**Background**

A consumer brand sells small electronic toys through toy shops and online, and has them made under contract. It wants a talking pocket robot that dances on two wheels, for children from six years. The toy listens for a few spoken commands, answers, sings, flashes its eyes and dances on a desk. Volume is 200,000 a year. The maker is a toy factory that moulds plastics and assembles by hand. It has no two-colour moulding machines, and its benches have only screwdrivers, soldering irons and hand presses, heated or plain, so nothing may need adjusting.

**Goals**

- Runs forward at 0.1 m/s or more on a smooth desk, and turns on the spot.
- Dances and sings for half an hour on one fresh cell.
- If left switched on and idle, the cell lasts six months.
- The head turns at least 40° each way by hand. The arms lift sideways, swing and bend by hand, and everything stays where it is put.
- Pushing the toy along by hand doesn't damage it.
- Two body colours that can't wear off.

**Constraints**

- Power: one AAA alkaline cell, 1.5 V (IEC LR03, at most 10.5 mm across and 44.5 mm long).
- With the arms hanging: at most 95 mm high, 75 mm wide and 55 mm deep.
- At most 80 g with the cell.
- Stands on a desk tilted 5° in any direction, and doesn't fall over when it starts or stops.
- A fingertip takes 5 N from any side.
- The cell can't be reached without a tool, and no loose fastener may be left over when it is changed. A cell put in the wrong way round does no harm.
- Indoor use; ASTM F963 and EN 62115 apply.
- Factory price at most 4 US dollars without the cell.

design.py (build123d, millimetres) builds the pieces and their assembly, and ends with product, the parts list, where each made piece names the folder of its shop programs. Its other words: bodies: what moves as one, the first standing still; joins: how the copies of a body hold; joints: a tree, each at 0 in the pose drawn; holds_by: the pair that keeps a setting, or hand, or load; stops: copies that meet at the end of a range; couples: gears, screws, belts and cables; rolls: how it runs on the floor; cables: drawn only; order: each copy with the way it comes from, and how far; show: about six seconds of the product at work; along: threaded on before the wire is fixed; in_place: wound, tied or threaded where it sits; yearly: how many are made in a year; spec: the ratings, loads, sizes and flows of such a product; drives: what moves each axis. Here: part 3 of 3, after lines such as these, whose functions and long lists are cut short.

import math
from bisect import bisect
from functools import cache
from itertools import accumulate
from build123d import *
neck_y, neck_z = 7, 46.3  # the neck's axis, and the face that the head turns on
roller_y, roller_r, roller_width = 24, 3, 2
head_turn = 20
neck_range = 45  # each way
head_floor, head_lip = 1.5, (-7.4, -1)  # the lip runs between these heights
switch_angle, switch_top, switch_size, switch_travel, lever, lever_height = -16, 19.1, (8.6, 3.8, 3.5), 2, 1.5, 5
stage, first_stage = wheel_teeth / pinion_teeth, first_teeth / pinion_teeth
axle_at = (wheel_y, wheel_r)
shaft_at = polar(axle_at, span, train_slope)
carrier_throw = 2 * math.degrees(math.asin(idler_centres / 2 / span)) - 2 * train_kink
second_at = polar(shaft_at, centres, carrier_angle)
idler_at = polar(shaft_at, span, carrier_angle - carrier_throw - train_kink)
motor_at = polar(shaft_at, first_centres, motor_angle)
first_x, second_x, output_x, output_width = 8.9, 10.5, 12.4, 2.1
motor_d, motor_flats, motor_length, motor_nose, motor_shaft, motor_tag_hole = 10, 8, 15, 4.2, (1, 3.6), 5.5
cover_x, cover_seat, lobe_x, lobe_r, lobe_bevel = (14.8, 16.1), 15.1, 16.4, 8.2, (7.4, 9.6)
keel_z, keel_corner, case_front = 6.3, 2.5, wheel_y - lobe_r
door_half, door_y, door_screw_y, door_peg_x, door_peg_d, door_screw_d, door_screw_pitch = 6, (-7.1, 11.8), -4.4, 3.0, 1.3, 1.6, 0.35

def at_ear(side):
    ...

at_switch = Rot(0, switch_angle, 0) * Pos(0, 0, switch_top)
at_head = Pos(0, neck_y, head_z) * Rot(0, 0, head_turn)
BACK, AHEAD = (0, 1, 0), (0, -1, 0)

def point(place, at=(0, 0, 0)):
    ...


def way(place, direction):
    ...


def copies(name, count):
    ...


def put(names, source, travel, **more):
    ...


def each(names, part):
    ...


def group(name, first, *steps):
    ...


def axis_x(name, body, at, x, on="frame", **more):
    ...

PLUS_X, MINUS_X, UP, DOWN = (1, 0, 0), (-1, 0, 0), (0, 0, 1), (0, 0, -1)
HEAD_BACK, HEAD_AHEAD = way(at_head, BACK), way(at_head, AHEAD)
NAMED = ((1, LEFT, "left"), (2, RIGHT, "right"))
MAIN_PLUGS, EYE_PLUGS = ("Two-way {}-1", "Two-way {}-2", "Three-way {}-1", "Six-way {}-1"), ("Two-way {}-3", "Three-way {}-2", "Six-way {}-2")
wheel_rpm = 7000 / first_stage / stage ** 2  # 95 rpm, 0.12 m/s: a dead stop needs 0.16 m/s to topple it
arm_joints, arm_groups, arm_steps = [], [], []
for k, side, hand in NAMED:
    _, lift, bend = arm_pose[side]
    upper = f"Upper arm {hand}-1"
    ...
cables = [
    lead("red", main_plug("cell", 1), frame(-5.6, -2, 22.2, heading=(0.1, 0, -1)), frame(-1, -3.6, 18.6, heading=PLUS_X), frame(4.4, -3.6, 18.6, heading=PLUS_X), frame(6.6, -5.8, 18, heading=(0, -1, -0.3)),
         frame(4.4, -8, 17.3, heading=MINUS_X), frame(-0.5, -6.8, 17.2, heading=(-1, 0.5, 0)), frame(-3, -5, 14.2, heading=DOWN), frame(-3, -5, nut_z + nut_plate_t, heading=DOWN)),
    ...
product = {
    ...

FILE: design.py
    "joins": [
        ["Motor pinion-1", "Motor rotor-1", "press"], ["First gear-1", "Cross shaft-1", "press"], ["Pinion-1", "Cross shaft-1", "press"], ["Swing pin-1", "Carrier-1", "press"],
        *[[f"Wheel-{k}", f"Axle-{k}", "press"] for k in (1, 2)],
        *[[socket, board, "solder"] for board, names in (("Main board-1", MAIN_PLUGS), ("Eye board-1", EYE_PLUGS)) for socket in each(names, "socket")],
        *[[name.format("plug"), name.format("socket"), "press"] for name in MAIN_PLUGS + EYE_PLUGS],
        *[[f"Tyre-{k}", f"Wheel-{k}", "clamp"] for k in (1, 2)],  # stretched over the rim, it grips its groove by its own tension
        ["Cell spring-1", "Spring plate-1", "solder"], ["Battery door-1", "Door contact-1", "stake"], *[["Battery door-1", f"Chassis {hand}-1", "snap"] for _, _, hand in NAMED],
        ["Cable tie-1", "Chassis left-1", "tie"], ["Microphone sleeve-1", "Body front-1", "press"], ["Microphone-1", "Microphone sleeve-1", "press"],
        ["Bezel-1", "Head front-1", "glue"], ["Speaker-1", "Head rear-1", "glue"],
        *[[trim, "Head front-1", "glue"] for trim in ("Headband-1", *copies("Ear ring", 2), *copies("Ear cap", 2))],  # to the front half alone: with the ears prised off, the head opens
    ],
    "joints": [
        axis_x("left wheel", "left wheel", axle_at, cover_x[0]),
        axis_x("right wheel", "right wheel", axle_at, -cover_x[0]),
        axis_x("rotor", "rotor", motor_at, motor_length / 2),
        axis_x("cross shaft", "cross shaft", shaft_at, 0),
        axis_x("second gear", "second gear", second_at, second_x + 1),
        axis_x("carrier", "carrier", shaft_at, -first_x - 0.5, range=[-carrier_throw, 0], holds_by="load"),
        axis_x("swing gear", "swing gear", second_at, -second_x - 1, on="carrier"),
        axis_x("idler", "idler", idler_at, -output_x - 0.7),
        axis_x("tail roller", "tail roller", (roller_y, roller_r), 0),
        {"name": "neck", "type": "hinge", "on": "frame", "moves": "head", "at": [0, neck_y, neck_z + head_floor / 2], "axis": [0, 0, 1], "range": [-neck_range - head_turn, neck_range - head_turn],
         "holds_by": ["Neck ring-1", "Head front-1"]},
        {"name": "switch", "type": "slide", "on": "head", "moves": "switch lever", "at": point(at_head * at_switch), "axis": way(at_head * at_switch, PLUS_X), "range": [0, switch_travel],
         "holds_by": ["Switch-1", "Switch lever-1"]},
        *arm_joints,
    ],
    "stops": [{"joint": "carrier", "at": at, "between": ["Swing pin-1", "Gear cover right-1"]} for at in (-carrier_throw, 0)]
             + [{"joint": "neck", "at": end * neck_range - head_turn, "between": ["Head rear-1", "Body rear-1"]} for end in (-1, 1)],
    # Motor forward: the swing gear lies in the right output gear, and the toy runs straight. Motor reversed: it is thrown over to the idler, and the toy spins.
    "couples": [
        {"follows": "second gear", "drive": "left wheel", "ratio": -stage, "between": ["Second gear-1", "Output gear-1"]},
        {"follows": "cross shaft", "drive": "second gear", "ratio": -stage, "between": ["First gear-1", "Second gear-1"]},
        {"follows": "rotor", "drive": "cross shaft", "ratio": -first_stage, "between": ["Motor pinion-1", "First gear-1"]},
        {"follows": "swing gear", "drive": "cross shaft", "ratio": -1 / stage, "between": ["Second gear-2", "Pinion-1"]},
        {"follows": "right wheel", "drive": "swing gear", "ratio": -1 / stage, "between": ["Output gear-2", "Second gear-2"]},
        {"follows": "idler", "drive": "right wheel", "ratio": -1, "between": ["Idler gear-1", "Output gear-2"]},
    ],
    "drives": [{"joint": "left wheel", "by": ["Motor-1", "Motor rotor-1"], "rated": 0.007, "peak": 0.027, "speed": round(6 * wheel_rpm, -1)}],  # one motor for both wheels; the figures are their sum
    "rolls": {"along": [0, -1, 0], "wheels": [["left wheel", "Tyre-1"], ["right wheel", "Tyre-2"], ["tail roller", "Tail roller-1"]], "driven_by": "left wheel"},
    "cables": cables,
    "order": [
        group("top contact", "Spring plate-1", put("Cell spring-1", DOWN, 6)),
        group("swing gear", "Carrier-1", put("Wave washer-1", MINUS_X, 4), put("Second gear-2", MINUS_X, 6), put("Swing pin-1", MINUS_X, 8)),
        *[group(f"{hand} axle", f"Axle-{k}", put(f"Clutch washer-{k}", (side, 0, 0), 12), put(f"Output gear-{k}", (side, 0, 0), 12)) for k, side, hand in NAMED],
        *[group(f"{hand} wheel", f"Wheel-{k}", put(f"Tyre-{k}", (-side, 0, 0), 6)) for k, side, hand in NAMED],
        group("motor", ["Motor-1", "Motor rotor-1"], put("Motor pinion-1", PLUS_X, 6)),
        group("cross shaft", "Cross shaft-1", put("First gear-1", PLUS_X, 6)),
        group("drive", "Chassis right-1",
              put("@motor", PLUS_X, 20), put(["Nut plate-1", "Roller pin-1"], PLUS_X, 30), put("@top contact", PLUS_X, 12),
              put("Tail roller-1", PLUS_X, 8), put("Chassis left-1", PLUS_X, 20), put(copies("Chassis screw", 2), PLUS_X, 20),
              put("@cross shaft", PLUS_X, 30), put("@swing gear", MINUS_X, 12), put(["Pinion-1", "Gear pin-2"], MINUS_X, 12),  # the press bears on the shaft's other end
              put("Gear pin-1", PLUS_X, 12), put("Second gear-1", PLUS_X, 12), put("@left axle", PLUS_X, 18),
              put("Gear cover left-1", PLUS_X, 12), put(["Gear cover screw-1", "Gear cover screw-2"], PLUS_X, 10),
              put("Idler gear-1", MINUS_X, 12), put("@right axle", MINUS_X, 18),
              put("Gear cover right-1", MINUS_X, 12), put(["Gear cover screw-3", "Gear cover screw-4"], MINUS_X, 10),
              put("@left wheel", PLUS_X, 10), put("@right wheel", MINUS_X, 10)),  # both in one stroke, against each other
        *arm_groups,
        group("microphone", "Microphone sleeve-1", put("Microphone-1", BACK, 6)),
        group("main board", "Main board-1", put(each(MAIN_PLUGS, "socket"), BACK, 6)),
        group("eye board", "Eye board-1", put(each(EYE_PLUGS, "socket"), HEAD_BACK, 6)),
        group("crown", ["Switch-1", "Switch lever-1"], put("Headband-1", way(at_head * at_switch, UP), 8)),
        group("face", "Head front-1", put("Visor-1", HEAD_AHEAD, 20), put("Bezel-1", HEAD_AHEAD, 20), put("Eye mask-1", HEAD_BACK, 25), put(["Eye screw-1", "Eye screw-2"], HEAD_BACK, 22),
              put("Eye diffuser-1", HEAD_BACK, 25), put("@eye board", HEAD_BACK, 15), put("Eye screw-3", HEAD_BACK, 20),
              put("@crown", HEAD_BACK, 8), put(each(EYE_PLUGS, "plug"), HEAD_BACK, 10)),
        group("back of the head", "Head rear-1", put("Speaker-1", HEAD_AHEAD, 20)),
        group("door", "Battery door-1", put("Door contact-1", UP, 5)),
        {"put": ["Body front-1"]},
        put("@microphone", BACK, 20), put("@main board", BACK, 22), put("Board screw-1", BACK, 22),
        put(each(MAIN_PLUGS, "plug"), BACK, 10),  # the drive waits behind on its leads' slack
        put("@drive", BACK, 30), put("@left shoulder", BACK, 12), put("@right shoulder", BACK, 12),
        put("Body rear-1", BACK, 35), put(copies("Body screw", 4), BACK, 30), *arm_steps, put("Neck ring-1", UP, 20),
        {"put": ["Cable tie-1"], "in_place": "tied"},
        put("@face", HEAD_AHEAD, 30), put("@back of the head", HEAD_BACK, 30), put(copies("Head screw", 4), HEAD_BACK, 25),
        *[put(f"{name}-{k}", way(at_head * at_ear(side), UP), 8) for k, side, _ in NAMED for name in ("Ear ring", "Ear cap")],
        put("Cell-1", DOWN, 55),
        put("@door", (0, -0.87, -0.5), 16, turn={"at": [0, door_y[1], keel_z], "axis": [1, 0, 0], "angle": 22}),
        put("Door screw-1", DOWN, 8),  # it is run through the keeper, and from then on stays in the door
    ],
    "show": [
        {"move": {"switch": switch_travel}, "seconds": 0.3},
        {"light": True, "move": {"neck": -head_turn - 30, "right shoulder lift": 35}, "seconds": 0.8},
        {"move": {"left wheel": 540}, "seconds": 1.5, "steady": True},
        {"move": {"neck": 15, "left shoulder swing": -70, "left shoulder lift": 45, "left elbow": -60, "right shoulder swing": 70, "right shoulder lift": 60, "right elbow": 50}, "seconds": 1.2},
        {"move": {"left wheel": 900}, "seconds": 1, "steady": True},
        {"move": {"left shoulder swing": 0, "left elbow": 0, "right shoulder swing": 0}, "seconds": 0.6},
        {"move": {"neck": 0, "left shoulder lift": 0, "right shoulder lift": 0, "right elbow": 0}, "seconds": 0.6},
    ],
    "spec": {"size": [None, None, 85], "grams": 65, "volts": 1.5},
}
